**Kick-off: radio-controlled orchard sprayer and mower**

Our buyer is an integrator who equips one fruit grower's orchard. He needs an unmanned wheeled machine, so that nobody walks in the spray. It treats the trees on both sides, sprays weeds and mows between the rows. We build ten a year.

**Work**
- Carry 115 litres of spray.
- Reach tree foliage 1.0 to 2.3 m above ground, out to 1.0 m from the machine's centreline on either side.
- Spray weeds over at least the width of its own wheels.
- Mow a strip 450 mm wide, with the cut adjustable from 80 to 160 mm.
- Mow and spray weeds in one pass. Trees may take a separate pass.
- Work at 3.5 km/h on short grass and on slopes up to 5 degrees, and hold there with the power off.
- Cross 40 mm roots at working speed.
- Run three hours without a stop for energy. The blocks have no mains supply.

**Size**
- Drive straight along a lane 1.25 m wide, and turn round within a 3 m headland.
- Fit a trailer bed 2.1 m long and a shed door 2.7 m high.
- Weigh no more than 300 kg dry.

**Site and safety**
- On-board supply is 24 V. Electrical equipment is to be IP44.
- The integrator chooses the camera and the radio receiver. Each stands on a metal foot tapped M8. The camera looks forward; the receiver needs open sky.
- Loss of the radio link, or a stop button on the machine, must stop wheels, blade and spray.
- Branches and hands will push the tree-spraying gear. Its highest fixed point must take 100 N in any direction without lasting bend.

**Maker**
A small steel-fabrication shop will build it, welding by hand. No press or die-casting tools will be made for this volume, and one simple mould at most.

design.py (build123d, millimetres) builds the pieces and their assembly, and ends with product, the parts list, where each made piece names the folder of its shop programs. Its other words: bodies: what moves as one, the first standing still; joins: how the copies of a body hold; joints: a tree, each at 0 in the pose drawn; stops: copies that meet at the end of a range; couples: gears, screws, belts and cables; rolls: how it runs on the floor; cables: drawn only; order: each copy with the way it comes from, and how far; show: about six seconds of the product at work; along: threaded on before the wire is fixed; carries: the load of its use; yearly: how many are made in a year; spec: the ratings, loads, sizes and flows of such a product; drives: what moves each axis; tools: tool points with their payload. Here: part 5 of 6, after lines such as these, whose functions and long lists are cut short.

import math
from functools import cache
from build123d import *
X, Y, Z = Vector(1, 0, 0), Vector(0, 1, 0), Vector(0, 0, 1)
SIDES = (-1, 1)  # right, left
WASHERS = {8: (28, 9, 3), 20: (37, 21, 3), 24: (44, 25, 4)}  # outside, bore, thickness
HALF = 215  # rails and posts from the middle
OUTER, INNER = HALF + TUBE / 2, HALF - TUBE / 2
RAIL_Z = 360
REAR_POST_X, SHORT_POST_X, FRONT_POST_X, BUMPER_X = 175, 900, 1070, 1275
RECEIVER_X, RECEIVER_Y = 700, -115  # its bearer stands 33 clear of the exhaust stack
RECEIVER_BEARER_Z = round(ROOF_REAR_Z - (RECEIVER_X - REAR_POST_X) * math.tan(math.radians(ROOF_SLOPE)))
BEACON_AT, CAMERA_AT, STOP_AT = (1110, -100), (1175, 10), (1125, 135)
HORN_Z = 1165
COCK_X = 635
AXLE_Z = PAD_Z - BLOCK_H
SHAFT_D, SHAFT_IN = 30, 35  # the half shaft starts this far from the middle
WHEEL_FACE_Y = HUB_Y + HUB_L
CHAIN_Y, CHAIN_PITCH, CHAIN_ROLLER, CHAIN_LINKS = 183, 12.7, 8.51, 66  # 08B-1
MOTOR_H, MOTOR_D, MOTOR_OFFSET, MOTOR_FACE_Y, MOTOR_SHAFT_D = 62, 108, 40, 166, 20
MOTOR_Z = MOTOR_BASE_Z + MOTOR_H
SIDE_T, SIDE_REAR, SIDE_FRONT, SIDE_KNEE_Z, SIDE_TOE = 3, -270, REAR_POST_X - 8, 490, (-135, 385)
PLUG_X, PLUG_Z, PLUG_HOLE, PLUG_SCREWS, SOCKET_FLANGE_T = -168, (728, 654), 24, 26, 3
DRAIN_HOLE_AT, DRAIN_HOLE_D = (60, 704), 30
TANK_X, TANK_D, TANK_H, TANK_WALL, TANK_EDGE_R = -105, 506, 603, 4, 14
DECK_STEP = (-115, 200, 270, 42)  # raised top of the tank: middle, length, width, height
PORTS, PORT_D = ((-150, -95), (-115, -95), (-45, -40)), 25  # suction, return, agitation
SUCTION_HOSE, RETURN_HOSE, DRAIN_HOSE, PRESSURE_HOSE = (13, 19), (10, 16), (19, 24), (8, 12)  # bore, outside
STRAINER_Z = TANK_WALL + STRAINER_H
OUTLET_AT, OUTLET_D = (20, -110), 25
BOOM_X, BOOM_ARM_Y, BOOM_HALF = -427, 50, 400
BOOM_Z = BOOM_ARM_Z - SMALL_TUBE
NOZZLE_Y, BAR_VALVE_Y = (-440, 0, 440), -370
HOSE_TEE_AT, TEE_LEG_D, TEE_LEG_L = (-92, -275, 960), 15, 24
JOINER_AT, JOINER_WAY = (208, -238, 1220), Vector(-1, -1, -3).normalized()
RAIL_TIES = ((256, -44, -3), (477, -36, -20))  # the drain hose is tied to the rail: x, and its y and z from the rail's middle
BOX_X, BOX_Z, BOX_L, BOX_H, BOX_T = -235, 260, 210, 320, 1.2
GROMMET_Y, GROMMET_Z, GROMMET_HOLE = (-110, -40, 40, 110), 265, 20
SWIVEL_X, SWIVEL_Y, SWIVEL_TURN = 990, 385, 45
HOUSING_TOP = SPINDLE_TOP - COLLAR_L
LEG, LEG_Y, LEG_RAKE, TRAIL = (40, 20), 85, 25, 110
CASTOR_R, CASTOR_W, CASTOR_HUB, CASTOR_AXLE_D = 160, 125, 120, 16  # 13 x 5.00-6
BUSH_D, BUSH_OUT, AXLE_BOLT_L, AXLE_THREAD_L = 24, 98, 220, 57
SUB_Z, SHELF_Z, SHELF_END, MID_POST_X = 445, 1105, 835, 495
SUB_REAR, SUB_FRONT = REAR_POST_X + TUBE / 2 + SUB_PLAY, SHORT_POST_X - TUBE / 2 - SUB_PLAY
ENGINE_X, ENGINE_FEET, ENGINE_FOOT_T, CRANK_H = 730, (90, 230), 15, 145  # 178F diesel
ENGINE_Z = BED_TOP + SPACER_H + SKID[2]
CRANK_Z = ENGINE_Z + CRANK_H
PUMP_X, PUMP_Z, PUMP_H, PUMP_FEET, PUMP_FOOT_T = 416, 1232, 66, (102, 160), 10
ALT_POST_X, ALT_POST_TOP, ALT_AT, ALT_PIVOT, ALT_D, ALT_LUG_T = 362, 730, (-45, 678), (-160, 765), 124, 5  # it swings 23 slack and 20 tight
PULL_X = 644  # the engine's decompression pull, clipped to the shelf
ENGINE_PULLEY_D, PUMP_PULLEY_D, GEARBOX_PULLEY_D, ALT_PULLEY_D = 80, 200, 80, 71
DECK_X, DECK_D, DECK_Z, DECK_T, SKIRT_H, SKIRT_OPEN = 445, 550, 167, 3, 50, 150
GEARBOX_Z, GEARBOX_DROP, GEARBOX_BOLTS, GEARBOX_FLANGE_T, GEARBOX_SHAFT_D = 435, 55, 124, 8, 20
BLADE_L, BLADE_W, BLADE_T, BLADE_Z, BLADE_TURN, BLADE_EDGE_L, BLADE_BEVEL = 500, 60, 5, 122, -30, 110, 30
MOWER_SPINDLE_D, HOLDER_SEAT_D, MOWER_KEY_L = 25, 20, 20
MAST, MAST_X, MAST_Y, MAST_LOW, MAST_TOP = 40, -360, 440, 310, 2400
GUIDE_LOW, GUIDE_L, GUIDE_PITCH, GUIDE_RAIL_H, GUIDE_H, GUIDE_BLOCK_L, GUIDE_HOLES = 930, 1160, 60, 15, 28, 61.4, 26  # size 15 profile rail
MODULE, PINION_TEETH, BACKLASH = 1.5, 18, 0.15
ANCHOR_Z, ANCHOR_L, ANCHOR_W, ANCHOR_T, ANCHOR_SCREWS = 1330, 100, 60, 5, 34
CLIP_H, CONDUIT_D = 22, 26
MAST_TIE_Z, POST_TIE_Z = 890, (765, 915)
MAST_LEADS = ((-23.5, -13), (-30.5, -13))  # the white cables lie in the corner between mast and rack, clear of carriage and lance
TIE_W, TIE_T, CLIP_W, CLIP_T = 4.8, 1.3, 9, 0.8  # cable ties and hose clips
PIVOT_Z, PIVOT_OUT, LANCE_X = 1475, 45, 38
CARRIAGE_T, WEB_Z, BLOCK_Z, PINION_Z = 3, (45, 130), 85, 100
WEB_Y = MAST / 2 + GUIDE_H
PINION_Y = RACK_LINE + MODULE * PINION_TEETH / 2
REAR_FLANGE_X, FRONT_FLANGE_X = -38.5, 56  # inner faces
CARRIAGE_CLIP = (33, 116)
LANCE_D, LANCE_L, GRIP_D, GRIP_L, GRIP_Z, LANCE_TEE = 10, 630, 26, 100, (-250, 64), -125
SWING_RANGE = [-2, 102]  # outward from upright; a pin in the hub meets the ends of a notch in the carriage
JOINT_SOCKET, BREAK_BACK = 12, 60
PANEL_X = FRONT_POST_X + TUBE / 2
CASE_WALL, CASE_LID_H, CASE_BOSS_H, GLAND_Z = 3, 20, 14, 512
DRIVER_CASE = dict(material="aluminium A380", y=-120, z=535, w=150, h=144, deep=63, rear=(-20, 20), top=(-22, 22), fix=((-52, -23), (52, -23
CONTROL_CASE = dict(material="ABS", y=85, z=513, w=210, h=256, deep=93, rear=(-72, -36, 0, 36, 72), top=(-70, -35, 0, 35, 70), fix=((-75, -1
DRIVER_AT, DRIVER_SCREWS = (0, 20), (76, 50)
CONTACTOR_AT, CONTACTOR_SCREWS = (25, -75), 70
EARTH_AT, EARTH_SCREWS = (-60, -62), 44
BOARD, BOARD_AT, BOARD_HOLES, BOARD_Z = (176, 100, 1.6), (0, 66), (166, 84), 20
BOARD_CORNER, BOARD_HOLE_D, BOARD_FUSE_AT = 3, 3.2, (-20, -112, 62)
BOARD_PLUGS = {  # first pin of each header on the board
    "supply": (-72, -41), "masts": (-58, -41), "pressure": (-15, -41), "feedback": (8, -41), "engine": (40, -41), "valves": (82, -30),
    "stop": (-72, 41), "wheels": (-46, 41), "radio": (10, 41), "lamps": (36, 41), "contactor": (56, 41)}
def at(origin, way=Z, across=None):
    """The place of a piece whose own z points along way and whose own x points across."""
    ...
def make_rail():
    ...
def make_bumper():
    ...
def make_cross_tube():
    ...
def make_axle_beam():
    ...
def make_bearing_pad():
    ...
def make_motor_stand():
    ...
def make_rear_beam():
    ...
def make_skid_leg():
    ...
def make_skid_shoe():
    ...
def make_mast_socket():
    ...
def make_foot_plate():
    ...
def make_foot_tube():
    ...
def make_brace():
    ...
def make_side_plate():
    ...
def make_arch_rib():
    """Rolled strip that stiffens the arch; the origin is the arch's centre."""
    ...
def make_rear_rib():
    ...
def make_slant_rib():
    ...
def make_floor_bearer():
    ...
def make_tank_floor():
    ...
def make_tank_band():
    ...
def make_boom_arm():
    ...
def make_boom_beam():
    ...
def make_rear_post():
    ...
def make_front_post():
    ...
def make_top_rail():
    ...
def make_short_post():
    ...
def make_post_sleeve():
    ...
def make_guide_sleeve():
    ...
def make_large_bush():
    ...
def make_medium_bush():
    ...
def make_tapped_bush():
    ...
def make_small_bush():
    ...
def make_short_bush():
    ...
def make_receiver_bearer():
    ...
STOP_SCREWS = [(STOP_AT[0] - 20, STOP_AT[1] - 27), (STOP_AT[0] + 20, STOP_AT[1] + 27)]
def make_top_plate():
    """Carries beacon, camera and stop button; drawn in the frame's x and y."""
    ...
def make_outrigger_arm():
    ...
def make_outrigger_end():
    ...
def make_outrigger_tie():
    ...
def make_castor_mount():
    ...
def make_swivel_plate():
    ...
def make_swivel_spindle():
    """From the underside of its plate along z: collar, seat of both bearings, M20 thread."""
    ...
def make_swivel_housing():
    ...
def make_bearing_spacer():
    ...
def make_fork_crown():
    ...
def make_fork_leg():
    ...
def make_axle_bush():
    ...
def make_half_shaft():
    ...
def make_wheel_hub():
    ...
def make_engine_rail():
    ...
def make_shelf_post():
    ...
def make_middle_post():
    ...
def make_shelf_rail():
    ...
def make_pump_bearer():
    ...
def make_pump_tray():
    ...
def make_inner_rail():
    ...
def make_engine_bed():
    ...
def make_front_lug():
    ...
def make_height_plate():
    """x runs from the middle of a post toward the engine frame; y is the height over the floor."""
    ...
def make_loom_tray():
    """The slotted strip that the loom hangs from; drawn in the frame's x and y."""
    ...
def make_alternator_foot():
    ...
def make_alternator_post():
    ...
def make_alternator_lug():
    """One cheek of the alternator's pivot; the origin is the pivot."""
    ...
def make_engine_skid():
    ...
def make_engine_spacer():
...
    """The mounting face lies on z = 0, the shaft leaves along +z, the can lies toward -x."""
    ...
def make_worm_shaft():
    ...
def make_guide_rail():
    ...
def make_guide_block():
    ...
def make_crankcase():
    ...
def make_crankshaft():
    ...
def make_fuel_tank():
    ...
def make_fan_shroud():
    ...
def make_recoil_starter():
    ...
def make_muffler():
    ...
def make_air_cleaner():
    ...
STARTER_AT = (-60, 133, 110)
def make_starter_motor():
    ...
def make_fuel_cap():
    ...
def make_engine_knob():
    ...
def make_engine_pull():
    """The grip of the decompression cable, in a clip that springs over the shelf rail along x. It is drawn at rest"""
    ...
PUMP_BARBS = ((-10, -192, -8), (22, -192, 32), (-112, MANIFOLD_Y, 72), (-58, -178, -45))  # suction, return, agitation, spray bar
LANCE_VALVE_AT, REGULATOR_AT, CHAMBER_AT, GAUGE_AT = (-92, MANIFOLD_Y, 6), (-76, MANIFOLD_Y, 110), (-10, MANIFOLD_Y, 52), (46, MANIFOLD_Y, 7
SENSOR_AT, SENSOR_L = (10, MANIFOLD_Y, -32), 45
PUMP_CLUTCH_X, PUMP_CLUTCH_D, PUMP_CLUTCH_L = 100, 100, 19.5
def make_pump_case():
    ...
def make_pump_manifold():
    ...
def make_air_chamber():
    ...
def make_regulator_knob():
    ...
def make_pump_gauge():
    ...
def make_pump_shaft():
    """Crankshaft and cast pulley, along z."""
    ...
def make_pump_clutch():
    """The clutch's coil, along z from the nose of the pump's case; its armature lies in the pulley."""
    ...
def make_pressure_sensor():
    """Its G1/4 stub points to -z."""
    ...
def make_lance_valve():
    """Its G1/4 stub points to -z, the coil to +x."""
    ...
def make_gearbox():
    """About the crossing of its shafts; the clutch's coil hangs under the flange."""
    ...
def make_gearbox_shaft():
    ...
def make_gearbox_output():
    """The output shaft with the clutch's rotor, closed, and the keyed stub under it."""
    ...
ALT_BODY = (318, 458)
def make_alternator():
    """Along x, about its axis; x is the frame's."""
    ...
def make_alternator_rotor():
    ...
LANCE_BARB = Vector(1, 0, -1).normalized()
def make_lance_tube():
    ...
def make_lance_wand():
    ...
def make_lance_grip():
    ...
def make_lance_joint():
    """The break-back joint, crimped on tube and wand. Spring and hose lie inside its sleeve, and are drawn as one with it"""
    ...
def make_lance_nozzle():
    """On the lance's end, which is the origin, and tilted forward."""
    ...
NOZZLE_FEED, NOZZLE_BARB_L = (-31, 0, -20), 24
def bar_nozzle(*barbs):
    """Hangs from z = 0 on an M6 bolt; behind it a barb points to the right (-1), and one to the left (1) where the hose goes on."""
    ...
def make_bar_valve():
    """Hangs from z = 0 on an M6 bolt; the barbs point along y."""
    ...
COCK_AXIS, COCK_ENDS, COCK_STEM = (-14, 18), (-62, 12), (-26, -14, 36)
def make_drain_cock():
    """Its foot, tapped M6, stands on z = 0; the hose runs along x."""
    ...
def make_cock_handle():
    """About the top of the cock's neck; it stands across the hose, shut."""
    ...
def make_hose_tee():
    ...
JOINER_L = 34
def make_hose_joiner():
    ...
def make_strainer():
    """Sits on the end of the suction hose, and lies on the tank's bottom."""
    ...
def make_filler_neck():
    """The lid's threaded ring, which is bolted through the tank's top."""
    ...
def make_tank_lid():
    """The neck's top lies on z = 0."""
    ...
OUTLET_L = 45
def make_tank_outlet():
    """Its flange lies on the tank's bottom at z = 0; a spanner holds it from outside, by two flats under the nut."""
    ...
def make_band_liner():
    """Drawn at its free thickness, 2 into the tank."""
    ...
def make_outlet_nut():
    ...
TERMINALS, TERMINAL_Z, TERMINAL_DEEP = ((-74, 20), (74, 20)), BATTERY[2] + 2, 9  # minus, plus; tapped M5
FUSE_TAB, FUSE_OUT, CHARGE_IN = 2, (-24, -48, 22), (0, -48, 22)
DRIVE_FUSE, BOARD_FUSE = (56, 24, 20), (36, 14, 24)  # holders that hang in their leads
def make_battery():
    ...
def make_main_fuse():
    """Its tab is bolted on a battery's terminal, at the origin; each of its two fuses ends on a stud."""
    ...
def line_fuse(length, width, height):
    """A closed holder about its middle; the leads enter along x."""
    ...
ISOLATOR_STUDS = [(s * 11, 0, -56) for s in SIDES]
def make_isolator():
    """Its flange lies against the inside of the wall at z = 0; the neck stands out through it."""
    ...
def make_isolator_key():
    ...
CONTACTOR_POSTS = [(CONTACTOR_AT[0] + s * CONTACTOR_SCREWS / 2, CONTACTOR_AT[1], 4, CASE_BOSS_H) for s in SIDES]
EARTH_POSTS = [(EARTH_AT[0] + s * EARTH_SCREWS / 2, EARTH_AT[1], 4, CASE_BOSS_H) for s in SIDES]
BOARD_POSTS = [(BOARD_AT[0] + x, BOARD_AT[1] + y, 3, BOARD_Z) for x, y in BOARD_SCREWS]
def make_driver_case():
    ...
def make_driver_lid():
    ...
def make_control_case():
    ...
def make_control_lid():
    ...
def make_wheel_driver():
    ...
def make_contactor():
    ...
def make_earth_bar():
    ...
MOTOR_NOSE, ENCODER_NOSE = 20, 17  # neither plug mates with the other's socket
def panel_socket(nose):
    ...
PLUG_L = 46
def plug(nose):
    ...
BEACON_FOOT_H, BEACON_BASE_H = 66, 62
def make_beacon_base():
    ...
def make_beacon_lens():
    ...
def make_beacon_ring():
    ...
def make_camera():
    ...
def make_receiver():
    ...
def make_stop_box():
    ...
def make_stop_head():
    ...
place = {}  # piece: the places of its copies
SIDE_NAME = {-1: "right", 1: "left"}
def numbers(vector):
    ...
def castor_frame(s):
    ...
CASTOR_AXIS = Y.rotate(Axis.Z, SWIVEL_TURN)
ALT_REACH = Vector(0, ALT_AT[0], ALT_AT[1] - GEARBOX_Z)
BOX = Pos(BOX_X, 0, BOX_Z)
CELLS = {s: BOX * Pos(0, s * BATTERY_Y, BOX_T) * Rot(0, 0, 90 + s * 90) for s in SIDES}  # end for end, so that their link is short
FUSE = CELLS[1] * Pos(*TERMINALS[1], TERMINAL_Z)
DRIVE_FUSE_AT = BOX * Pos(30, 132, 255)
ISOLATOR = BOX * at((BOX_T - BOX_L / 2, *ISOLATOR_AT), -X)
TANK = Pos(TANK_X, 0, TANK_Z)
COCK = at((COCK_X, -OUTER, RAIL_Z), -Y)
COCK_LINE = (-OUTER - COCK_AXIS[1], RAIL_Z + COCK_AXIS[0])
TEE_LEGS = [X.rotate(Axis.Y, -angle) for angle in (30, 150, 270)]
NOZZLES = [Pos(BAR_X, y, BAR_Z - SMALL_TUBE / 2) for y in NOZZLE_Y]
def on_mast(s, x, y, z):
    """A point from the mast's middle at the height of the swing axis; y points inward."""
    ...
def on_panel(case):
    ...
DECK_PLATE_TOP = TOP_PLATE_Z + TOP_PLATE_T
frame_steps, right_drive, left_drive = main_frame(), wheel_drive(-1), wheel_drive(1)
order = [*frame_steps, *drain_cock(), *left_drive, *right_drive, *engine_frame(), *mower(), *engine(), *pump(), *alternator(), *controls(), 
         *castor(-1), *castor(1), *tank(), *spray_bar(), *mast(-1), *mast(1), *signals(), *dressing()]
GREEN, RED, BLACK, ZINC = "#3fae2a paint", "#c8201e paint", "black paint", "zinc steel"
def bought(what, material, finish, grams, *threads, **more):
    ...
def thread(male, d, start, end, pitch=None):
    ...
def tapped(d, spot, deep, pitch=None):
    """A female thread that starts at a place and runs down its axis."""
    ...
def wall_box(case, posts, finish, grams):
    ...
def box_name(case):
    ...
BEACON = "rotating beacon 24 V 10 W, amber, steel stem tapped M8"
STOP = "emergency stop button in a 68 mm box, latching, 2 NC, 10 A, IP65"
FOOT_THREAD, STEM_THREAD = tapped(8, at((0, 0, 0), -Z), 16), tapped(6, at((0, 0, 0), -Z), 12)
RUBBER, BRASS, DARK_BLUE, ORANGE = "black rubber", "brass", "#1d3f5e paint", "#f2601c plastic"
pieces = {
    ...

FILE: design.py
    "Control case": wall_box(CONTROL_CASE, CONTACTOR_POSTS + EARTH_POSTS + BOARD_POSTS, "#c9ccce plastic", 560),
    "Control lid": bought(box_name(CONTROL_CASE), CONTROL_CASE["material"], "#c9ccce plastic", 240),
    "Wheel driver": bought("dual DC motor driver 24 V, 2 x 32 A, current limit set to 26 A, two-way serial line", "aluminium and FR4", "black anodised aluminium", 240),
    "Contactor": bought("DC contactor 100 A, coil 24 V 8 W", "PA6-GF30", "black plastic", 300),
    "Earth bar": bought("terminal bar 100 A, three ways, on an insulating foot", "brass", BRASS, 60),
    "Cable gland": bought("cable gland M20 x 1.5, cable 7 to 13 mm, nylon, IP68", "PA6", "black plastic", 12, thread(True, 20, (0, 0, 0), (0, 0, -8), 1.5)),
    # The seal in each gland suits its cable, and has two holes where two leads pass
    "Box grommet": bought("open cable grommet, hole 20, bore 15, for 1.2 mm sheet", "rubber EPDM", RUBBER, 2),
    "Suction grommet": bought("top-hat tank grommet, hole 25, bore 19, FKM", "rubber FKM", RUBBER, 7),
    "Return grommet": bought("top-hat tank grommet, hole 25, bore 16, FKM", "rubber FKM", RUBBER, 9),
    "Side grommet": bought("open cable grommet, hole 30, bore 24, for 3 mm sheet", "rubber EPDM", RUBBER, 4),
    "Conduit clip": bought("conduit clip for 26 mm, with a brass insert M4", "PA6", "black plastic", 9, tapped(4, at((0, 0, 0), -Z), 7)),
    "Panel socket": bought("circular flange socket, keyed, size 20, 4 poles, 10 A, IP67", "PA6-GF30", "black plastic", 18),
    "Encoder socket": bought("circular flange socket, keyed, size 17, 6 poles, 5 A, IP67", "PA6-GF30", "black plastic", 16),
    "Motor plug": bought("circular plug, keyed, size 20, 4 poles, 10 A, IP67, blue", "PA6-GF30", "#1f55c8 plastic", 22),
    "Encoder plug": bought("circular plug, keyed, size 17, 6 poles, 5 A, IP67, orange", "PA6-GF30", ORANGE, 22),
    "Beacon base": bought(BEACON, "ABS", "#c8201e plastic", 300, FOOT_THREAD),
    "Beacon lens": bought(BEACON, "PC", "#ffa51e plastic", 110),
    "Beacon ring": bought(BEACON, "ABS", "black plastic", 10),
    "Camera": bought("outdoor video camera with transmitter, 24 V 6 W, IP66, metal foot tapped M8", "ABS", "black plastic", 900, FOOT_THREAD),
    "Receiver": bought("radio and satellite receiver with a fail-safe relay contact, 5 V 1.5 W, IP67, metal foot tapped M8", "ABS", "black plastic", 380, FOOT_THREAD),
    "Horn": bought("disc horn 24 V 36 W, stem tapped M6", "steel", BLACK, 190, STEM_THREAD),
    "Stop box": bought(STOP, "PC", "#f2c21a plastic", 130, *[tapped(4, at((x - STOP_AT[0], y - STOP_AT[1], 0), -Z), 10) for x, y in STOP_SCREWS]),
    "Stop head": bought(STOP, "PC", "#d0281e plastic", 20),
}


def hinge(name, on, moves, where, axis, **more):
    return {"name": name, "type": "hinge", "on": on, "moves": moves, "at": numbers(where), "axis": numbers(axis), **more}


LIFT_RANGE = [GUIDE_LOW + GUIDE_BLOCK_L / 2 - PIVOT_Z - BLOCK_Z, GUIDE_LOW + GUIDE_L - GUIDE_BLOCK_L / 2 - PIVOT_Z - BLOCK_Z]
joints, couples, drives, stops = [], [], [], []
for n, s in enumerate(SIDES, 1):
    side = SIDE_NAME[s]
    joints += [
        hinge(f"{side} wheel", "frame", f"{side} wheel", (0, s * WHEEL_FACE_Y, AXLE_Z), Y),
        hinge(f"{side} motor", "frame", f"{side} motor", (0, s * CHAIN_Y, MOTOR_Z), Y),
        hinge(f"{side} swivel", "frame", f"{side} fork", (SWIVEL_X, s * SWIVEL_Y, HOUSING_TOP), Z),
        hinge(f"{side} castor", f"{side} fork", f"{side} castor", (castor_frame(s) * Pos(TRAIL, 0, CASTOR_R)).position, CASTOR_AXIS),
        {"name": f"{side} lift", "type": "slide", "on": "frame", "moves": f"{side} carriage", "at": numbers(on_mast(s, 0, WEB_Y, BLOCK_Z)), "axis": [0, 0, 1], "range": LIFT_RANGE},
        hinge(f"{side} pinion", f"{side} carriage", f"{side} pinion", on_mast(s, REAR_FLANGE_X, PINION_Y, PINION_Z), X),
        hinge(f"{side} swing", f"{side} carriage", f"{side} lance", on_mast(s, LANCE_X, -PIVOT_OUT, 0), -s * X, range=SWING_RANGE),
        hinge(f"{side} break-back", f"{side} lance", f"{side} wand", on_mast(s, LANCE_X, -PIVOT_OUT, GRIP_Z[1] + GRIP_L / 2), Y, range=[-BREAK_BACK, BREAK_BACK],
              flexes=f"Lance joint-{n}", after={f"{side} swing": 90})]
    couples += [
        {"follows": f"{side} motor", "drive": f"{side} wheel", "between": [f"Motor sprocket-{n}", f"Wheel sprocket-{n}"], "belt": f"Chain-{n}"},
        {"follows": f"{side} pinion", "drive": f"{side} lift", "ratio": -s * 360 / (PINION_TEETH * TOOTH_PITCH), "between": [f"Pinion-{n}", f"Rack-{n}"]}]
    drives += [
        {"joint": f"{side} wheel", "by": [f"Wheel motor-{n}", f"Wheel motor shaft-{n}"], "rated": 90, "peak": 90, "speed": 265, "brake": True},
        {"joint": f"{side} lift", "by": [f"Lift motor-{n}", f"Lift motor shaft-{n}"], "rated": 120, "peak": 240, "speed": 42},
        {"joint": f"{side} swing", "by": [f"Swing motor-{n}", f"Swing motor shaft-{n}"], "rated": 3.5, "peak": 7, "speed": 60}]
    stops += [{"joint": f"{side} lift", "at": end, "between": [f"Guide block-{n}", f"End stop-{3 * n - 2 + k}"]} for k, end in enumerate(LIFT_RANGE)]
    stops += [{"joint": f"{side} swing", "at": end, "between": [f"Stop pin-{n}", f"{side.capitalize()} carriage-1"]} for end in SWING_RANGE]
joints += [
    hinge("blade", "frame", "blade", (DECK_X, 0, BLADE_Z), -Z),
    hinge("gearbox input", "frame", "gearbox input", (DECK_X, 0, GEARBOX_Z), -X),
    hinge("crank", "frame", "crank", (ENGINE_X, 0, CRANK_Z), -X),  # anticlockwise, seen from the end of the shaft
    hinge("pump", "frame", "pump", (PUMP_X, 0, PUMP_Z), -X),
    hinge("alternator", "frame", "alternator", (ALT_POST_X, *ALT_AT), -X),
    hinge("isolator", "frame", "isolator key", ISOLATOR.position, -X, range=[0, 90], holds_by=["Isolator-1", "Isolator key-1"]),  # 0 is on
    hinge("drain", "frame", "cock handle", (COCK * Pos(COCK_STEM)).position, -Y, range=[0, 90], holds_by=["Drain cock-1", "Cock handle-1"]),  # 0 is shut
    {"name": "stop button", "type": "slide", "on": "frame", "moves": "stop button", "at": [*STOP_AT, DECK_PLATE_TOP], "axis": [0, 0, -1], "range": [0, 5],
     "holds_by": ["Stop box-1", "Stop head-1"]}]
couples += [
    {"follows": "gearbox input", "drive": "blade", "ratio": 1, "between": ["Gearbox shaft-1", "Gearbox output-1"], "unit": True},
    {"follows": "crank", "drive": "gearbox input", "between": ["Engine pulley-1", "Twin pulley-1"], "belt": "Mower belt-1"},  # the second belt runs beside it
    {"follows": "alternator", "drive": "gearbox input", "between": ["Alternator rotor-1", "Gearbox pulley-1"], "belt": "Alternator belt-1"},
    {"follows": "pump", "drive": "crank", "between": ["Pump shaft-1", "Engine pulley-1"], "belt": "Pump belt-1"}]
# Of the engine's 4 kW at 3000 rpm the alternator takes 1.9 at most, and the blade 1.9. The pump takes 0.2 for the bar and 1.2 for the lances:
# the controller closes both clutches together only while the sensor reads under 5 bar, and opens the pump's after 10 s without pressure, when the tank is empty.
drives += [{"joint": "blade", "by": ["Crankcase-1", "Crankshaft-1"], "rated": 6, "peak": 11, "speed": 18000}]


def line(d, finish, *way):
    """A hose or cable through points. A vector after a point gives its heading there, and a name moves it on to another body."""
    body, knots = "frame", []
    for item in way:
        if isinstance(item, str):
            body = item
        elif isinstance(item, Vector):
            knots[-1][2] = item.normalized()
        else:
            knots.append([body, Vector(item), None])
    for k, knot in enumerate(knots):
        before, after = knot[1] - knots[max(k - 1, 0)][1], knots[min(k + 1, len(knots) - 1)][1] - knot[1]
        knot[2] = knot[2] or sum((leg.normalized() for leg in (before, after) if leg.length), Vector()).normalized()
    return {"d": d, "finish": finish, "through": [[body, numbers(point), numbers(heading)] for body, point, heading in knots]}


def inside(frame, *point):
    return tuple((frame * Pos(*point)).position)


def port(k, z):
    return inside(TANK, *PORTS[k], z)


def barb(k):
    return inside(Pos(PUMP_X, 0, PUMP_Z), *PUMP_BARBS[k])


def tee(k):
    return tuple(Vector(HOSE_TEE_AT) + TEE_LEG_L * TEE_LEGS[k])


def joiner(s):
    return tuple(Vector(JOINER_AT) + s * JOINER_L / 2 * JOINER_WAY), JOINER_WAY


def tied(k):
    x, y, z = RAIL_TIES[k]
    return x, y - HALF, z + RAIL_Z


def down_post(x):
    """Through both ties on the inner face of the right front post."""
    return (FRONT_POST_X + x, 4.7 - INNER, POST_TIE_Z[1] + 10), -Z, (FRONT_POST_X + x, 4.7 - INNER, POST_TIE_Z[0] - 10), -Z


def header(name):
    x, y = BOARD_PLUGS[name]
    return inside(CONTROL, BOARD_AT[0] + x, BOARD_AT[1] + y, BOARD_Z + BOARD[2])


def rear_gland(case, k, side=0):
    """The way in through a gland in the back of a case."""
    frame, x, y = on_panel(case), case["rear"][k] + side, GLAND_Z - case["z"]
    return inside(frame, x, y, -GLAND_H - 10), X, inside(frame, x, y, 12), X


def top_gland(case, k, way, side=0):
    """The way in (-1) or out (1) through a gland in the top of a case."""
    frame = on_panel(case)
    ends = [inside(frame, case["top"][k] + side, case["h"] / 2 + z, case["deep"] - 24) for z in (-10, GLAND_H + 4)][::way]
    return ends[0], way * Z, ends[1], way * Z


def terminal(k, side=0):
    """On the wheel driver, under a gland."""
    return inside(DRIVER, DRIVER_CASE["top"][k] + side, DRIVER_AT[1] + 32, DRIVER_CASE["deep"] - 24)


def earth(x):
    return inside(CONTROL, EARTH_AT[0] + x, EARTH_AT[1], CASE_BOSS_H + 16)


def lane(y, z, start=SUB_REAR + 22):
    """Under the loom tray and along the engine bed. The loops at both ends are slack enough for the engine frame's heights."""
    return (start, y, z), X, (SUB_FRONT + 5, y, z), X


def post(battery, k):
    """On the bolt of a battery's terminal."""
    return inside(CELLS[battery], *TERMINALS[k], TERMINAL_Z + FLANGED[5][1])


def nozzle_barb(k, s):
    return inside(NOZZLES[k] * Pos(NOZZLE_FEED), 0, s * NOZZLE_BARB_L, 0), Y


def box_exit(k, side=0):
    return inside(BOX, BOX_L / 2 - 8, GROMMET_Y[k] + side, GROMMET_Z), X, inside(BOX, BOX_L / 2 + 6, GROMMET_Y[k] + side, GROMMET_Z), X


CONTROL, DRIVER = on_panel(CONTROL_CASE), on_panel(DRIVER_CASE)
YELLOW, TEAL, PINK, WHITE, RED_LEAD = "#e3b52e plastic", "#1f7a78 plastic", "#e58a9a plastic", "white plastic", "#c8201e plastic"
TANK_TOP = TANK_H + DECK_STEP[3]
ISOLATOR_IN, ISOLATOR_OUT = (inside(ISOLATOR, *stud) for stud in ISOLATOR_STUDS)
STARTER_STUD, ENGINE_EARTH = (ENGINE_X + STARTER_AT[0] + 20, STARTER_AT[1] + 12, ENGINE_Z + STARTER_AT[2] + 50), (ENGINE_X - 115, 78, ENGINE_Z + 42)
CONTACTOR_IN, CONTACTOR_OUT = (inside(CONTROL, CONTACTOR_AT[0] + s * 13, CONTACTOR_AT[1], CASE_BOSS_H + 62) for s in SIDES)
PAIR = 3.2  # two leads side by side

# The pump draws through the strainer while its clutch is closed; its regulator sends the surplus back to the tank. It is set to 2.75 bar for the bar, or to 25 for the lances.
hoses = [
    line(SUCTION_HOSE[1], YELLOW, port(0, STRAINER_Z + 22), Z, port(0, TANK_TOP + 4), Z, (-205, -150, 1488), (-115, -254, 1405), (-12, -278, 1278), (136, -280, 1199), (289, -282, 1174),
         (385, -272, 1200), barb(0), Y),  # suction
    line(RETURN_HOSE[1], YELLOW, port(1, TANK_H / 2), Z, port(1, TANK_TOP + 2), Z, (-188, -138, 1478), (-80, -240, 1408), (15, -256, 1296), (150, -258, 1220), (300, -262, 1196),
         (410, -258, 1235), barb(1), Y),  # return, open in the tank
    line(RETURN_HOSE[1], YELLOW, port(2, 60), Z, port(2, TANK_TOP + 6), Z, (-125, -95, 1478), (-25, -226, 1396), (120, -256, 1305), (205, -246, 1298), (250, -170, 1298), barb(2), X),  # agitation, open near the bottom
    line(DRAIN_HOSE[1], YELLOW, inside(TANK, *OUTLET_AT, TANK_WALL - OUTLET_L), -Z, (-30, -112, 668), Vector(1, -0.15, -0.1), (42, -160, 690), (DRAIN_HOLE_AT[0], -OUTER + 6, DRAIN_HOLE_AT[1]), -Y,
         (DRAIN_HOLE_AT[0], -OUTER - 8, DRAIN_HOLE_AT[1]), -Y, (68, -306, 634), Vector(0.2, 0, -1), (100, -292, 530), (160, -272, 415), tied(0), Vector(1, 0.05, -0.3), (360, -254, 337),
         tied(1), X, (COCK_X + COCK_ENDS[0] - 12, *COCK_LINE), X, (COCK_X + COCK_ENDS[0], *COCK_LINE), X),  # drain
    line(DRAIN_HOSE[1], YELLOW, (COCK_X + COCK_ENDS[1], *COCK_LINE), X, (COCK_X + COCK_ENDS[1] + 12, *COCK_LINE), X, (830, -246, 352), (950, -246, 372)),
    line(PRESSURE_HOSE[1], TEAL, barb(3), Vector(-1, -1, -1), (335, -245, 1135), (280, -272, 973), (182, -290, 796), (30, -332, 671), (-119, -344, 629), (-275, -305, 655), (-385, -282, 650),
         (BOOM_X, BAR_VALVE_Y + 36, BOOM_Z - 68), -Y),  # to the bar's valve
    line(PRESSURE_HOSE[1], TEAL, (BOOM_X, BAR_VALVE_Y - 36, BOOM_Z - 68), -Y, (BOOM_X + 4, -465, 650), -Y, (-458, -502, 655), -X, *nozzle_barb(0, -1)),
    *[line(PRESSURE_HOSE[1], TEAL, *nozzle_barb(k, 1), *nozzle_barb(k + 1, -1)) for k in range(len(NOZZLES) - 1)],
    line(10, PINK, inside(Pos(PUMP_X + 19, 0, PUMP_Z - 38), *REGULATOR_AT), Vector(1, -0.8, 0), (384, -206, 1272), -Z, (380, -175, 1226), Y),  # the regulator's pilot line
    line(PRESSURE_HOSE[1], PINK, inside(Pos(PUMP_X - 62, 0, PUMP_Z), *LANCE_VALVE_AT), -X, (230, -182, 1256), *joiner(-1)),  # to the lances
    line(PRESSURE_HOSE[1], TEAL, *joiner(1), (188, -250, 1172), (140, -272, 1132), (50, -278, 1058), tee(0), -TEE_LEGS[0]),
    # The lances' tails swing in the plane x = -322, as far as 235 from the middle; the hoses cross it inboard of that, or below their reach.
    line(PRESSURE_HOSE[1], TEAL, tee(1), TEE_LEGS[1], (-183, -262, 1035), (-285, -212, 1088), (-335, -205, 1125), (-395, -240, 1170), (-445, -340, 1215), (-462, -416, 1256),
         tuple(on_mast(-1, -ANCHOR_L, 6, ANCHOR_Z - PIVOT_Z - 16)), Z),
    line(PRESSURE_HOSE[1], TEAL, tee(2), -Z, (-110, -282, 857), (-230, -280, 765), (-335, -210, 736), (-385, -60, 765), (-420, 200, 860), (-470, 400, 1100),
         tuple(on_mast(1, -ANCHOR_L, 6, ANCHOR_Z - PIVOT_Z - 16)), Z)]

mast_lines = []
for s in SIDES:
    side, inward = SIDE_NAME[s], -s * Y
    m = lambda x, y, z: tuple(on_mast(s, x, y, z))
    up_mast = lambda k: (m(*MAST_LEADS[k], MAST_TIE_Z - PIVOT_Z - 50), Z, m(*MAST_LEADS[k], -270), Z)
    low, clip = ANCHOR_Z - PIVOT_Z - 16, (CARRIAGE_CLIP[0], WEB_Y + CARRIAGE_T + CLIP_H)
    mouth = lambda x, y: m(clip[0] + x, clip[1] + y, CARRIAGE_CLIP[1] - 14)
    plug_end = s * (OUTER + SIDE_T + SOCKET_FLANGE_T + PLUG_L)
    mast_lines += [
        # the conduit carries the lance's hose and both motor cables, in a loop that is long enough for the whole lift
        line(CONDUIT_D, RUBBER, m(-ANCHOR_L, CLIP_H - MAST / 2, low), Z, m(-ANCHOR_L, CLIP_H - MAST / 2, low + 40), Z, m(-ANCHOR_L + 6, 10, 380), Z, m(-18, 62, 490), Vector(2, -s, 0),
             m(72, 84, 390), -Z, f"{side} carriage", m(*clip, CARRIAGE_CLIP[1] + 25), -Z, mouth(0, 0), -Z),
        line(PRESSURE_HOSE[1], TEAL, f"{side} carriage", mouth(4, 4), -Z, m(80, 82, 42), m(170, 60, -50), m(237, 30, -178), m(184, 0, -270), f"{side} lance", m(112, -36, -215),
             m(LANCE_X + 18, -PIVOT_OUT, LANCE_TEE - 18), -LANCE_BARB),
        line(5, RUBBER, f"{side} carriage", mouth(2, -7), -Z, m(64, 76, 52), m(76, 92, 14), m(74, 70, -2), -inward, m(74, -PIVOT_OUT - WORM_BACK, 0), -inward),
        line(5, RUBBER, f"{side} carriage", mouth(-7, 0), -Z, m(0, 72, 45), m(-38, 50, -25), m(-58, PINION_Y, PINION_Z + WORM_BACK), Z),
        line(7, WHITE, (PLUG_X, plug_end, PLUG_Z[0]), -inward, (-200, s * 316, 690), (-255, s * 306, 636), (-322, s * 284, 676), (-372, s * 330, 738), (-388, s * 440, 790), *up_mast(0),
             m(-62, -14, -215), m(-ANCHOR_L + 5, -4, low), Z),
        line(7, WHITE, (PLUG_X, plug_end, PLUG_Z[1]), -inward, (-195, s * 316, 640), (-256, s * 300, 622), (-326, s * 280, 664), (-381, s * 326, 734), (-397, s * 438, 786), *up_mast(1),
             m(-70, -12, -221), m(-ANCHOR_L - 6, -3, low), Z),
        line(6, RUBBER, (PLUG_X, s * (OUTER - 13), PLUG_Z[1]), inward, (-150, s * 170, 660), (-100, s * 150, 690))]

ALT_TERMINAL = (ALT_BODY[1] + 14, ALT_AT[0] + 25, ALT_AT[1] - 25)
fuse_end = lambda frame, size, s: inside(frame, s * size[0] / 2, 0, 0)
power = [
    line(8, RUBBER, post(-1, 1), Z, inside(BOX, TERMINALS[1][0], 0, 205), Y, post(1, 0), -Z),  # the two batteries in series
    line(8, RED_LEAD, inside(FUSE, *FUSE_OUT), Z, (-275, 76, 488), X, (-250, 100, 493), Y, ISOLATOR_IN, -X),
    line(6.3, RED_LEAD, ISOLATOR_OUT, X, fuse_end(DRIVE_FUSE_AT, DRIVE_FUSE, -1), X),
    line(6.3, RED_LEAD, fuse_end(DRIVE_FUSE_AT, DRIVE_FUSE, 1), X, *box_exit(3, PAIR), (-70, 122, 566), (70, 146, 566), *lane(159 + PAIR, 505), (970, 90, 530),
         *rear_gland(CONTROL_CASE, 0, PAIR), inside(CONTROL, -50, -25, 70), inside(CONTROL, -10, -62, 96), CONTACTOR_IN),
    line(6.3, RUBBER, post(-1, 0), Z, (-280, -10, 510), (-215, 70, 548), *box_exit(3, -PAIR), (-70, 115, 566), (70, 139, 566), *lane(159 - PAIR, 505), (966, 85, 530),
         *rear_gland(CONTROL_CASE, 0, -PAIR), inside(CONTROL, -80, -30, 58), earth(-10), -X),
    line(6.3, RUBBER, earth(0), X, inside(CONTROL, -66, -25, 84), inside(CONTROL, -75, 60, 72), *top_gland(CONTROL_CASE, 0, 1, -PAIR), (1152, -40, 715), -Y, *top_gland(DRIVER_CASE, 1, -1, PAIR),
         terminal(1, PAIR)),
    line(6.3, RED_LEAD, CONTACTOR_OUT, inside(CONTROL, 20, -35, 94), inside(CONTROL, -58, 60, 76), *top_gland(CONTROL_CASE, 0, 1, PAIR), (1152, -40, 722), -Y,
         *top_gland(DRIVER_CASE, 1, -1, -PAIR), terminal(1, -PAIR)),
    line(8, RED_LEAD, ISOLATOR_OUT, X, (-235, 118, 484), (-190, 62, 500), *box_exit(2), (-70, 50, 580), (200, 120, 600), (500, 150, 640), STARTER_STUD, X),
    line(8, RUBBER, post(-1, 0), Z, (-260, -38, 505), *box_exit(1), (-70, -30, 575), (150, 20, 600), (300, 50, 590), (520, 80, 595), ENGINE_EARTH, X),  # earth to the engine
    line(6.3, RUBBER, (ALT_BODY[1], ALT_AT[0] - 10, ALT_AT[1] - 40), X, (500, -60, 612), (512, 40, 608), (565, 76, 611), ENGINE_EARTH, X),  # the alternator's return
    line(6.3, RED_LEAD, inside(FUSE, *CHARGE_IN), Z, (-300, 50, 530), (-235, -60, 545), *box_exit(0), (-70, -104, 575), (60, -100, 612), (230, -125, 580), (400, -128, 562), (500, -100, 585),
         (512, -42, 642), ALT_TERMINAL, -X),  # charge
    line(12.5, RUBBER, (MOTOR_OFFSET, -70, MOTOR_Z + MOTOR_D / 2 - 2), Z, (50, -116, 586), -Y, (80, -220, 545), (150, -254, 492), (317, -270, 425), (459, -274, 345), (715, -286, 338),
         (860, -270, 372), (960, -240, 410), (985, -180, 455), *rear_gland(DRIVER_CASE, 0)),
    line(12.5, RUBBER, (-MOTOR_OFFSET, 70, MOTOR_Z + MOTOR_D / 2 - 2), Z, (5, 90, 586), (110, 135, 520), *lane(158, 493), (955, 90, 480), (990, -60, 490), *rear_gland(DRIVER_CASE, 1)),
    *[line(4, RUBBER, *rear_gland(DRIVER_CASE, k)[2:], inside(DRIVER, x, -27, 30), X, inside(DRIVER, x, DRIVER_AT[1] - 32, 43), Z) for k, x in enumerate(DRIVER_CASE["rear"])],
    line(3, RED_LEAD, CONTACTOR_IN, inside(CONTROL, 16, -102, 80), fuse_end(CONTROL * Pos(BOARD_FUSE_AT), BOARD_FUSE, 1), -Y),
    line(3, RED_LEAD, fuse_end(CONTROL * Pos(BOARD_FUSE_AT), BOARD_FUSE, -1), -Y, inside(CONTROL, -90, -85, 58), inside(CONTROL, -88, 0, 52), header("supply"), -X),
    line(3, RUBBER, earth(10), X, inside(CONTROL, -56, -15, 54), header("supply"), -X)]

signal = [
    line(10, RUBBER, (PLUG_X, -OUTER + 13, PLUG_Z[0]), Y, (-100, -150, 690), (-10, -50, 625), (90, 40, 530), (140, 140, 478), *lane(170.5, 492), (965, 120, 495), *rear_gland(CONTROL_CASE, 1)),  # right mast
    line(10, RUBBER, (PLUG_X, OUTER - 13, PLUG_Z[0]), -Y, (-100, 150, 690), (80, 168, 575), *lane(171.5, 504), (975, 130, 515), *rear_gland(CONTROL_CASE, 2)),  # left mast
    line(8, RUBBER, (STARTER_STUD[0] + 75, *STARTER_STUD[1:]), X, (800, 175, 690), (850, 172, 580), (980, 140, 545), *rear_gland(CONTROL_CASE, 3, PAIR / 2)),  # starter relay
    line(5, RUBBER, (ENGINE_X - 55, -112, ENGINE_Z + 166), X, (790, -150, 709), (877, -165, 694), (951, -180, 770), (1000, -186, 888), (1042, -186, 966), Vector(1, -0.1, 0.2),
         *down_post(-5), (1040, -160, 690), (1000, -40, 590), (1010, 90, 545), *rear_gland(CONTROL_CASE, 3, -1.5 * PAIR)),  # fuel solenoid
    line(5, RUBBER, (PULL_X + 4, -HALF - 25, SHELF_Z + 22), Z, (682, -240, 1132), (729, -238, 1058), (818, -208, 1004), (872, -165, 945), (ENGINE_X + 127, -100, ENGINE_Z + 215), -X),  # the pull's cable
    line(8, RUBBER, (BOOM_X + 16, BAR_VALVE_Y, BOOM_Z - 25), X, (-385, -330, 692), (-345, -205, 700), (-280, -120, 700), (-100, 40, 670), (80, 180, 585), *lane(181, 505),
         (975, 172, 550), *rear_gland(CONTROL_CASE, 4, PAIR)),  # bar valve, with the three branches below
    line(5, RUBBER, inside(Pos(PUMP_X - 26, 0, PUMP_Z - 48), *LANCE_VALVE_AT), -Z, (252, -165, 1130), (235, -180, 1000), -Z, (235, -180, 640), -Z, (240, -60, 530), (250, 130, 476), (300, 172, 478), (380, 181, 497), X),
    line(5, RUBBER, (PUMP_X + PUMP_CLUTCH_X + 10, PUMP_CLUTCH_D / 2, PUMP_Z), Y - X, (500, 100, 1215), (505, 150, 1170), (510, 180, 1000), (510, 180, 640), (512, 135, 520), (540, 150, 478), (620, 181, 497), X),  # pump clutch
    line(5, RUBBER, (DECK_X, 46, GEARBOX_Z - GEARBOX_DROP - 10), Y, (450, 120, 385), (470, 148, 462), (540, 181, 497), X),  # mower clutch
    line(5, RUBBER, inside(Pos(PUMP_X, 0, PUMP_Z - SENSOR_L), *SENSOR_AT), -Z, (428, -170, 1090), (470, -182, 1000), -Z, (470, -182, 640), -Z, (500, -60, 505), (560, 110, 490), (610, 160, 474),
         *lane(181, 486, 680), (985, 158, 540), *rear_gland(CONTROL_CASE, 4, -1.5 * PAIR)),  # pressure sensor
    *[line(4, RUBBER, *rear_gland(CONTROL_CASE, k)[2:], inside(CONTROL, (CONTROL_CASE["rear"][k] + BOARD_PLUGS[name][0]) / 2, 8, 52), header(name), -X)
      for k, name in ((1, "masts"), (1, "feedback"), (2, "masts"), (2, "feedback"), (3, "engine"), (4, "valves"), (4, "pressure"))],
    line(4, RUBBER, header("wheels"), X, inside(CONTROL, -42, 96, 50), *top_gland(CONTROL_CASE, 1, 1)[:2]),
    line(7, RUBBER, *top_gland(CONTROL_CASE, 1, 1), (1150, -50, 752), -Y, *top_gland(DRIVER_CASE, 0, -1), terminal(0)),
    line(9, RUBBER, (RECEIVER_X, RECEIVER_Y - 35, RECEIVER_BEARER_Z + 85), -Y, (728, -215, 1428), (795, -250, 1345), (855, -245, 1212), (975, -240, 1122), (1030, -205, 1020),
         *down_post(4), (1088, -150, 722), (1135, 20, 770), *top_gland(CONTROL_CASE, 2, -1)),
    line(8, RUBBER, (STOP_AT[0], STOP_AT[1] + 34, DECK_PLATE_TOP + 28), Y, (1128, 212, 1285), (1112, 195, 1220), (1100, 190, 850), *top_gland(CONTROL_CASE, 3, -1)),  # stop, beacon, camera
    line(5, RUBBER, (BEACON_AT[0] + 30, BEACON_AT[1] - 22, DECK_PLATE_TOP + BEACON_FOOT_H), -Z, (1138, -80, 1312), (1118, 0, 1304), (STOP_AT[0] - 12, STOP_AT[1] - 34, DECK_PLATE_TOP + 20), Y),
    line(5, RUBBER, (CAMERA_AT[0] + 60, CAMERA_AT[1] + 10, DECK_PLATE_TOP + 58), -Z, (1215, 55, 1312), (1150, 70, 1306), (STOP_AT[0] + 12, STOP_AT[1] - 34, DECK_PLATE_TOP + 20), Y),
    line(6, RUBBER, (PANEL_X + 7, -HALF, HORN_Z - 9), -Z, (1092, -208, 1000), (1105, -160, 860), (1150, 100, 790), *top_gland(CONTROL_CASE, 4, -1)),
    *[line(4, RUBBER, *top_gland(CONTROL_CASE, k, -1)[2:], inside(CONTROL, (CONTROL_CASE["top"][k] + BOARD_PLUGS[name][0]) / 2, 96, 50), header(name), -X)
      for k, name in ((2, "radio"), (3, "lamps"), (3, "stop"), (4, "contactor"))],
    line(3, RUBBER, header("contactor"), X, inside(CONTROL, 70, 60, 62), inside(CONTROL, 80, -45, 55), inside(CONTROL, CONTACTOR_AT[0] + 26, CONTACTOR_AT[1], 45), -Y)]

# Rails: 24 V from two 12 V 18 Ah batteries, through the 125 A fuse on the terminal and the isolator (200 A): the starter (90 A, 16 mm2), and the drive rail.
#   The alternator (45 A, 10 mm2) feeds the batteries themselves through the 60 A fuse beside it: the isolator makes all else dead, and leaves it its load. With its key taken out for service, nothing can start.
#   Drive rail, 62 A at most: through the 70 A fuse at the isolator, 10 mm2, to the contactor (100 A). Level grass takes 31 A in all, a 6 degree climb 61 and the way back 10.
#   24 V switched, 10 A: from the contactor's live stud through the 15 A fuse beside it, the board's fuse, the stop button and the safety relay. 5 V, 0.5 A: the board's converter.
# Wheel motors (2 x 26 A, where the driver limits them): contactor and wheel driver; the 12.5 mm cables carry 2 x 6 mm2, and each brake (0.33 A) and Hall sensor,
#   which reach the board's header "wheels" with the driver's serial lines through the link between the two cases.
# Lift and swing motors (4 x 0.6 A, 2.5 A stalled): four bridges on the board, which limit each to 1.14 A, header "masts"; their Hall encoders, header "feedback";
#   by the 10 mm cables, the blue and orange plugs, the white cables and the conduits. After each start a lift finds its zero on its lower stop, and a swing on its inner one.
# Starter relay and fuel solenoid: header "engine". Both clutches and both valves: header "valves". Pressure sensor: header "pressure". Beacon and camera: header "lamps".
# Contactor coil and horn: header "contactor". Receiver and its fail-safe contact: header "radio", 5 V. No two headers take the same plug.
# Stop button: header "stop". One contact lies in the switched rail, the other in the safety relay's coil, with the receiver's contact and a watchdog that the controller must pulse.
#   Any of them cuts the switched rail: the contactor drops, the brakes set, the clutches open, the valves shut and the engine stops.
#   The controller reads back the rail and its outputs, and drops the relay if one is on that should be off.
cables = hoses + mast_lines + power + signal

if __name__ == "__main__":
    assembly = Compound(children=[
        *[p * make_rail() for p in place["Rail"]],  # Rail
        *[p * make_bumper() for p in place["Bumper"]],  # Bumper
        *[p * make_cross_tube() for p in place["Cross tube"]],  # Cross tube
        *[p * make_axle_beam() for p in place["Axle beam"]],  # Axle beam
        *[p * make_bearing_pad() for p in place["Bearing pad"]],  # Bearing pad
        *[p * make_motor_stand() for p in place["Motor stand"]],  # Motor stand
        *[p * make_rear_beam() for p in place["Rear beam"]],  # Rear beam
        *[p * make_floor_bearer() for p in place["Floor bearer"]],  # Floor bearer
        *[p * make_receiver_bearer() for p in place["Receiver bearer"]],  # Receiver bearer
        *[p * make_medium_bush() for p in place["Medium bush"]],  # Medium bush
        *[p * make_small_bush() for p in place["Small bush"]],  # Small bush
        *[p * make_foot_tube() for p in place["Foot tube"]],  # Foot tube
        *[p * make_mast_socket() for p in place["Mast socket"]],  # Mast socket
        *[p * make_foot_plate() for p in place["Foot plate"]],  # Foot plate
        *[p * make_skid_leg() for p in place["Skid leg"]],  # Skid leg
        *[p * make_skid_shoe() for p in place["Skid shoe"]],  # Skid shoe
        *[p * make_side_plate() for p in place["Side plate"]],  # Side plate
        *[p * make_arch_rib() for p in place["Arch rib"]],  # Arch rib
        *[p * make_rear_rib() for p in place["Rear rib"]],  # Rear rib
        *[p * make_slant_rib() for p in place["Slant rib"]],  # Slant rib
        *[p * make_brace() for p in place["Brace"]],  # Brace
        *[p * make_rear_post() for p in place["Rear post"]],  # Rear post
        *[p * make_front_post() for p in place["Front post"]],  # Front post
        *[p * make_short_post() for p in place["Short post"]],  # Short post
        *[p * make_top_rail() for p in place["Top rail"]],  # Top rail
        *[p * make_post_sleeve() for p in place["Post sleeve"]],  # Post sleeve
        *[p * make_large_bush() for p in place["Large bush"]],  # Large bush
        *[p * make_tapped_bush() for p in place["Tapped bush"]],  # Tapped bush
        *[p * make_outrigger_arm() for p in place["Outrigger arm"]],  # Outrigger arm

        *[p * make_outrigger_end() for p in place["Outrigger end"]],  # Outrigger end
        *[p * make_outrigger_tie() for p in place["Outrigger tie"]],  # Outrigger tie
        *[p * make_castor_mount() for p in place["Castor mount"]],  # Castor mount
        *[p * make_boom_arm() for p in place["Boom arm"]],  # Boom arm
        *[p * make_boom_beam() for p in place["Boom beam"]],  # Boom beam
        *[p * make_tank_floor() for p in place["Tank floor"]],  # Tank floor
        *[p * make_tank_band() for p in place["Tank band"]],  # Tank band
        *[p * make_top_plate() for p in place["Top plate"]],  # Top plate
        *[p * make_short_bush() for p in place["Short bush"]],  # Short bush
        *[p * make_wheel_motor() for p in place["Wheel motor"]],  # Wheel motor
        *[p * make_wheel_motor_shaft() for p in place["Wheel motor shaft"]],  # Wheel motor shaft
        *[p * sprocket(*SPROCKETS[0]) for p in place["Motor sprocket"]],  # Motor sprocket
        *[p * make_half_shaft() for p in place["Half shaft"]],  # Half shaft
        *[p * sprocket(*SPROCKETS[1]) for p in place["Wheel sprocket"]],  # Wheel sprocket
        *[p * make_pillow_block() for p in place["Pillow block"]],  # Pillow block
        *[p * insert_ring(SHAFT_D) for p in place["Pillow block insert"]],  # Pillow block insert
        *[p * make_chain() for p in place["Chain"]],  # Chain
        *[p * make_wheel_hub() for p in place["Wheel hub"]],  # Wheel hub
        *[p * make_hub_washer() for p in place["Hub washer"]],  # Hub washer
        *[p * make_split_pin() for p in place["Split pin"]],  # Split pin
        *[p * make_rear_rim() for p in place["Rear rim"]],  # Rear rim
        *[p * make_rear_tyre() for p in place["Rear tyre"]],  # Rear tyre
        *[p * make_drain_cock() for p in place["Drain cock"]],  # Drain cock
        *[p * make_cock_handle() for p in place["Cock handle"]],  # Cock handle
        *[p * make_engine_rail() for p in place["Engine rail"]],  # Engine rail
        *[p * make_inner_rail() for p in place["Inner rail"]],  # Inner rail
        *[p * make_engine_bed() for p in place["Engine bed"]],  # Engine bed
        *[p * make_shelf_rail() for p in place["Shelf rail"]],  # Shelf rail
        *[p * make_pump_bearer() for p in place["Pump bearer"]],  # Pump bearer
        *[p * make_pump_tray() for p in place["Pump tray"]],  # Pump tray
        *[p * make_alternator_post() for p in place["Alternator post"]],  # Alternator post
        *[p * make_alternator_lug() for p in place["Alternator lug"]],  # Alternator lug
        *[p * make_shelf_post() for p in place["Shelf post"]],  # Shelf post
        *[p * make_middle_post() for p in place["Middle post"]],  # Middle post
        *[p * make_front_lug() for p in place["Front lug"]],  # Front lug
        *[p * make_loom_tray() for p in place["Loom tray"]],  # Loom tray
        *[p * make_alternator_foot() for p in place["Alternator foot"]],  # Alternator foot
        *[p * make_height_plate() for p in place["Height plate"]],  # Height plate
        *[p * make_guide_sleeve() for p in place["Guide sleeve"]],  # Guide sleeve
        *[p * make_deck() for p in place["Deck"]],  # Deck
        *[p * make_deck_skirt() for p in place["Deck skirt"]],  # Deck skirt
        *[p * make_curtain_chain() for p in place["Curtain chain"]],  # Curtain chain
        *[p * make_hanger() for p in place["Hanger"]],  # Hanger
        *[p * make_hanger_cap() for p in place["Hanger cap"]],  # Hanger cap
        *[p * make_hanger_tie() for p in place["Hanger tie"]],  # Hanger tie
        *[p * make_bridge() for p in place["Bridge"]],  # Bridge
        *[p * make_flange_unit() for p in place["Flange unit"]],  # Flange unit
        *[p * insert_ring(MOWER_SPINDLE_D) for p in place["Flange unit insert"]],  # Flange unit insert
        *[p * make_blade_spindle() for p in place["Blade spindle"]],  # Blade spindle
        *[p * make_blade_holder() for p in place["Blade holder"]],  # Blade holder
        *[p * make_blade() for p in place["Blade"]],  # Blade
        *[p * washer(*WASHERS[BLADE_BOLT]) for p in place["Blade washer"]],  # Blade washer
        *[p * make_circlip() for p in place["Circlip"]],  # Circlip
        *[p * coupling_hub(MOWER_SPINDLE_D) for p in place["Spindle coupling hub"]],  # Spindle coupling hub
        *[p * coupling_hub(GEARBOX_SHAFT_D) for p in place["Gearbox coupling hub"]],  # Gearbox coupling hub
        *[p * make_coupling_spider() for p in place["Coupling spider"]],  # Coupling spider
        *[p * make_gearbox() for p in place["Gearbox"]],  # Gearbox
        *[p * make_gearbox_shaft() for p in place["Gearbox shaft"]],  # Gearbox shaft
        *[p * make_gearbox_output() for p in place["Gearbox output"]],  # Gearbox output
        *[p * make_gearbox_pillar() for p in place["Gearbox pillar"]],  # Gearbox pillar
        *[p * make_gearbox_pulley() for p in place["Gearbox pulley"]],  # Gearbox pulley
        *[p * make_twin_pulley() for p in place["Twin pulley"]],  # Twin pulley
        *[p * make_engine_spacer() for p in place["Engine spacer"]],  # Engine spacer
        *[p * make_engine_skid() for p in place["Engine skid"]],  # Engine skid
        *[p * make_crankcase() for p in place["Crankcase"]],  # Crankcase
        *[p * make_fuel_tank() for p in place["Fuel tank"]],  # Fuel tank
        *[p * make_fan_shroud() for p in place["Fan shroud"]],  # Fan shroud
        *[p * make_recoil_starter() for p in place["Recoil starter"]],  # Recoil starter
        *[p * make_muffler() for p in place["Muffler"]],  # Muffler
        *[p * make_air_cleaner() for p in place["Air cleaner"]],  # Air cleaner
        *[p * make_starter_motor() for p in place["Starter motor"]],  # Starter motor
        *[p * make_crankshaft() for p in place["Crankshaft"]],  # Crankshaft
        *[p * make_fuel_cap() for p in place["Fuel cap"]],  # Fuel cap
        *[p * make_engine_knob() for p in place["Engine knob"]],  # Engine knob
        *[p * make_engine_pull() for p in place["Engine pull"]],  # Engine pull
        *[p * make_engine_pulley() for p in place["Engine pulley"]],  # Engine pulley
        *[p * make_stack_flange() for p in place["Stack flange"]],  # Stack flange
        *[p * make_exhaust_stack() for p in place["Exhaust stack"]],  # Exhaust stack
        *[p * belt(ENGINE_PULLEY_D, GEARBOX_PULLEY_D, CRANK_Z - GEARBOX_Z) for p in place["Mower belt"]],  # Mower belt
        *[p * make_pump_case() for p in place["Pump case"]],  # Pump case
        *[p * make_pump_manifold() for p in place["Pump manifold"]],  # Pump manifold
        *[p * make_pump_shaft() for p in place["Pump shaft"]],  # Pump shaft
        *[p * make_pump_clutch() for p in place["Pump clutch"]],  # Pump clutch
        *[p * make_pressure_sensor() for p in place["Pressure sensor"]],  # Pressure sensor
        *[p * make_air_chamber() for p in place["Air chamber"]],  # Air chamber
        *[p * make_regulator_knob() for p in place["Regulator knob"]],  # Regulator knob
        *[p * make_pump_gauge() for p in place["Pump gauge"]],  # Pump gauge
        *[p * make_lance_valve() for p in place["Lance valve"]],  # Lance valve
        *[p * belt(ENGINE_PULLEY_D, PUMP_PULLEY_D, PUMP_Z - CRANK_Z) for p in place["Pump belt"]],  # Pump belt
        *[p * make_alternator() for p in place["Alternator"]],  # Alternator
        *[p * make_alternator_rotor() for p in place["Alternator rotor"]],  # Alternator rotor
        *[p * belt(GEARBOX_PULLEY_D, ALT_PULLEY_D, ALT_REACH.length) for p in place["Alternator belt"]],  # Alternator belt
        *[p * make_panel() for p in place["Panel"]],  # Panel
        *[p * make_driver_case() for p in place["Driver case"]],  # Driver case
        *[p * make_control_case() for p in place["Control case"]],  # Control case
        *[p * make_gland() for p in place["Cable gland"]],  # Cable gland
        *[p * make_wheel_driver() for p in place["Wheel driver"]],  # Wheel driver
        *[p * make_contactor() for p in place["Contactor"]],  # Contactor
        *[p * make_earth_bar() for p in place["Earth bar"]],  # Earth bar
        *[p * make_control_board() for p in place["Control board"]],  # Control board
        *[p * make_driver_lid() for p in place["Driver lid"]],  # Driver lid
        *[p * make_control_lid() for p in place["Control lid"]],  # Control lid
        *[p * make_battery_tray() for p in place["Battery tray"]],  # Battery tray
        *[p * make_battery_front() for p in place["Battery front"]],  # Battery front
        *[p * make_battery_back() for p in place["Battery back"]],  # Battery back
        *[p * make_battery_pad() for p in place["Battery pad"]],  # Battery pad
        *[p * make_battery_locator() for p in place["Battery locator"]],  # Battery locator
        *[p * grommet(GROMMET_HOLE, 15, BOX_T) for p in place["Box grommet"]],  # Box grommet
        *[p * make_isolator() for p in place["Isolator"]],  # Isolator
        *[p * make_isolator_key() for p in place["Isolator key"]],  # Isolator key
        *[p * make_battery() for p in place["Battery"]],  # Battery
        *[p * make_battery_clamp() for p in place["Battery clamp"]],  # Battery clamp
        *[p * make_main_fuse() for p in place["Main fuse"]],  # Main fuse
        *[p * line_fuse(*DRIVE_FUSE) for p in place["Drive fuse"]],  # Drive fuse
        *[p * line_fuse(*BOARD_FUSE) for p in place["Board fuse"]],  # Board fuse
        *[p * make_battery_lid() for p in place["Battery lid"]],  # Battery lid
        *[p * make_swivel_plate() for p in place["Swivel plate"]],  # Swivel plate
        *[p * make_swivel_spindle() for p in place["Swivel spindle"]],  # Swivel spindle
        *[p * make_swivel_housing() for p in place["Swivel housing"]],  # Swivel housing
        *[p * make_fork_crown() for p in place["Fork crown"]],  # Fork crown
        *[p * make_fork_leg() for p in place["Fork leg"]],  # Fork leg
        *[p * make_axle_bush() for p in place["Axle bush"]],  # Axle bush
        *[p * make_bearing_outer() for p in place["Bearing outer ring"]],  # Bearing outer ring
        *[p * make_bearing_inner() for p in place["Bearing inner ring"]],  # Bearing inner ring
        *[p * make_bearing_spacer() for p in place["Bearing spacer"]],  # Bearing spacer
        *[p * make_castor_tyre() for p in place["Castor tyre"]],  # Castor tyre
        *[p * make_castor_rim() for p in place["Castor rim"]],  # Castor rim
        *[p * make_castor_bearings() for p in place["Castor bearings"]],  # Castor bearings
        *[p * hexagon_bolt(16, AXLE_BOLT_L) for p in place["Axle bolt"]],  # Axle bolt
        *[p * make_tank() for p in place["Tank"]],  # Tank
        *[p * make_tank_outlet() for p in place["Tank outlet"]],  # Tank outlet
        *[p * make_strainer() for p in place["Strainer"]],  # Strainer
        *[p * tank_grommet(SUCTION_HOSE[1]) for p in place["Suction grommet"]],  # Suction grommet
        *[p * tank_grommet(RETURN_HOSE[1]) for p in place["Return grommet"]],  # Return grommet
        *[p * make_outlet_nut() for p in place["Outlet nut"]],  # Outlet nut
        *[p * make_filler_neck() for p in place["Filler neck"]],  # Filler neck
        *[p * flange_bolt(5, 16) for p in place["Tank bolt"]],  # Tank bolt
        *[p * flange_nut(5) for p in place["Tank nut"]],  # Tank nut
        *[p * make_tank_lid() for p in place["Tank lid"]],  # Tank lid
        *[p * grommet(DRAIN_HOLE_D, DRAIN_HOSE[1], SIDE_T) for p in place["Side grommet"]],  # Side grommet
        *[p * make_hose_tee() for p in place["Hose tee"]],  # Hose tee
        *[p * make_hose_joiner() for p in place["Hose joiner"]],  # Hose joiner
        *[p * hose_band(TEE_LEG_D, CLIP_W, CLIP_T) for p in place["Tee clip"]],  # Tee clip
        *[p * hose_band(DRAIN_HOSE[1], CLIP_W, CLIP_T) for p in place["Drain clip"]],  # Drain clip
        *[p * rail_tie(*RAIL_TIES[0][1:]) for p in place["Rear rail tie"]],  # Rear rail tie
        *[p * rail_tie(*RAIL_TIES[1][1:]) for p in place["Front rail tie"]],  # Front rail tie
        *[p * make_post_tie() for p in place["Post tie"]],  # Post tie
        *[p * make_mast_tie() for p in place["Mast tie"]],  # Mast tie
        *[p * make_band_liner() for p in place["Band liner"]],  # Band liner
        *[p * make_spray_bar() for p in place["Spray bar"]],  # Spray bar
        *[p * make_bar_lug() for p in place["Bar lug"]],  # Bar lug
        *[p * bar_nozzle(-1, 1) for p in place["Bar nozzle"]],  # Bar nozzle
        *[p * bar_nozzle(-1) for p in place["End nozzle"]],  # End nozzle
        *[p * make_bar_valve() for p in place["Bar valve"]],  # Bar valve
        *[p * make_mast() for p in place["Mast"]],  # Mast
        *[p * make_guide_rail() for p in place["Guide rail"]],  # Guide rail
        *[p * make_guide_block() for p in place["Guide block"]],  # Guide block
        *[p * make_end_stop() for p in place["End stop"]],  # End stop
        *[p * make_rack() for p in place["Rack"]],  # Rack
        *[p * make_lance_tube() for p in place["Lance tube"]],  # Lance tube
        *[p * make_lance_grip() for p in place["Lance grip"]],  # Lance grip
        *[p * make_lance_joint() for p in place["Lance joint"]],  # Lance joint
        *[p * make_lance_wand() for p in place["Lance wand"]],  # Lance wand
        *[p * make_stop_pin() for p in place["Stop pin"]],  # Stop pin
        *[p * make_lance_nozzle() for p in place["Lance nozzle"]],  # Lance nozzle
        *[p * make_lance_hub() for p in place["Lance hub"]],  # Lance hub
        *[p * make_lance_cap() for p in place["Lance cap"]],  # Lance cap
        *[p * make_right_carriage() for p in place["Right carriage"]],  # Right carriage
        *[p * make_worm_motor() for p in place["Lift motor"]],  # Lift motor
        *[p * make_worm_shaft() for p in place["Lift motor shaft"]],  # Lift motor shaft
        *[p * make_pinion() for p in place["Pinion"]],  # Pinion
        *[p * make_worm_motor() for p in place["Swing motor"]],  # Swing motor
        *[p * make_worm_shaft() for p in place["Swing motor shaft"]],  # Swing motor shaft
        *[p * make_motor_hood() for p in place["Motor hood"]],  # Motor hood
        *[p * make_conduit_clip() for p in place["Conduit clip"]],  # Conduit clip
        *[p * make_conduit_anchor() for p in place["Conduit anchor"]],  # Conduit anchor
        *[p * panel_socket(MOTOR_NOSE) for p in place["Panel socket"]],  # Panel socket
        *[p * panel_socket(ENCODER_NOSE) for p in place["Encoder socket"]],  # Encoder socket
        *[p * plug(MOTOR_NOSE) for p in place["Motor plug"]],  # Motor plug
        *[p * plug(ENCODER_NOSE) for p in place["Encoder plug"]],  # Encoder plug
        *[p * make_left_carriage() for p in place["Left carriage"]],  # Left carriage
        *[p * make_beacon_base() for p in place["Beacon base"]],  # Beacon base
        *[p * make_beacon_lens() for p in place["Beacon lens"]],  # Beacon lens
        *[p * make_beacon_ring() for p in place["Beacon ring"]],  # Beacon ring
        *[p * make_stop_box() for p in place["Stop box"]],  # Stop box
        *[p * make_stop_head() for p in place["Stop head"]],  # Stop head
        *[p * make_camera() for p in place["Camera"]],  # Camera
        *[p * make_receiver() for p in place["Receiver"]],  # Receiver
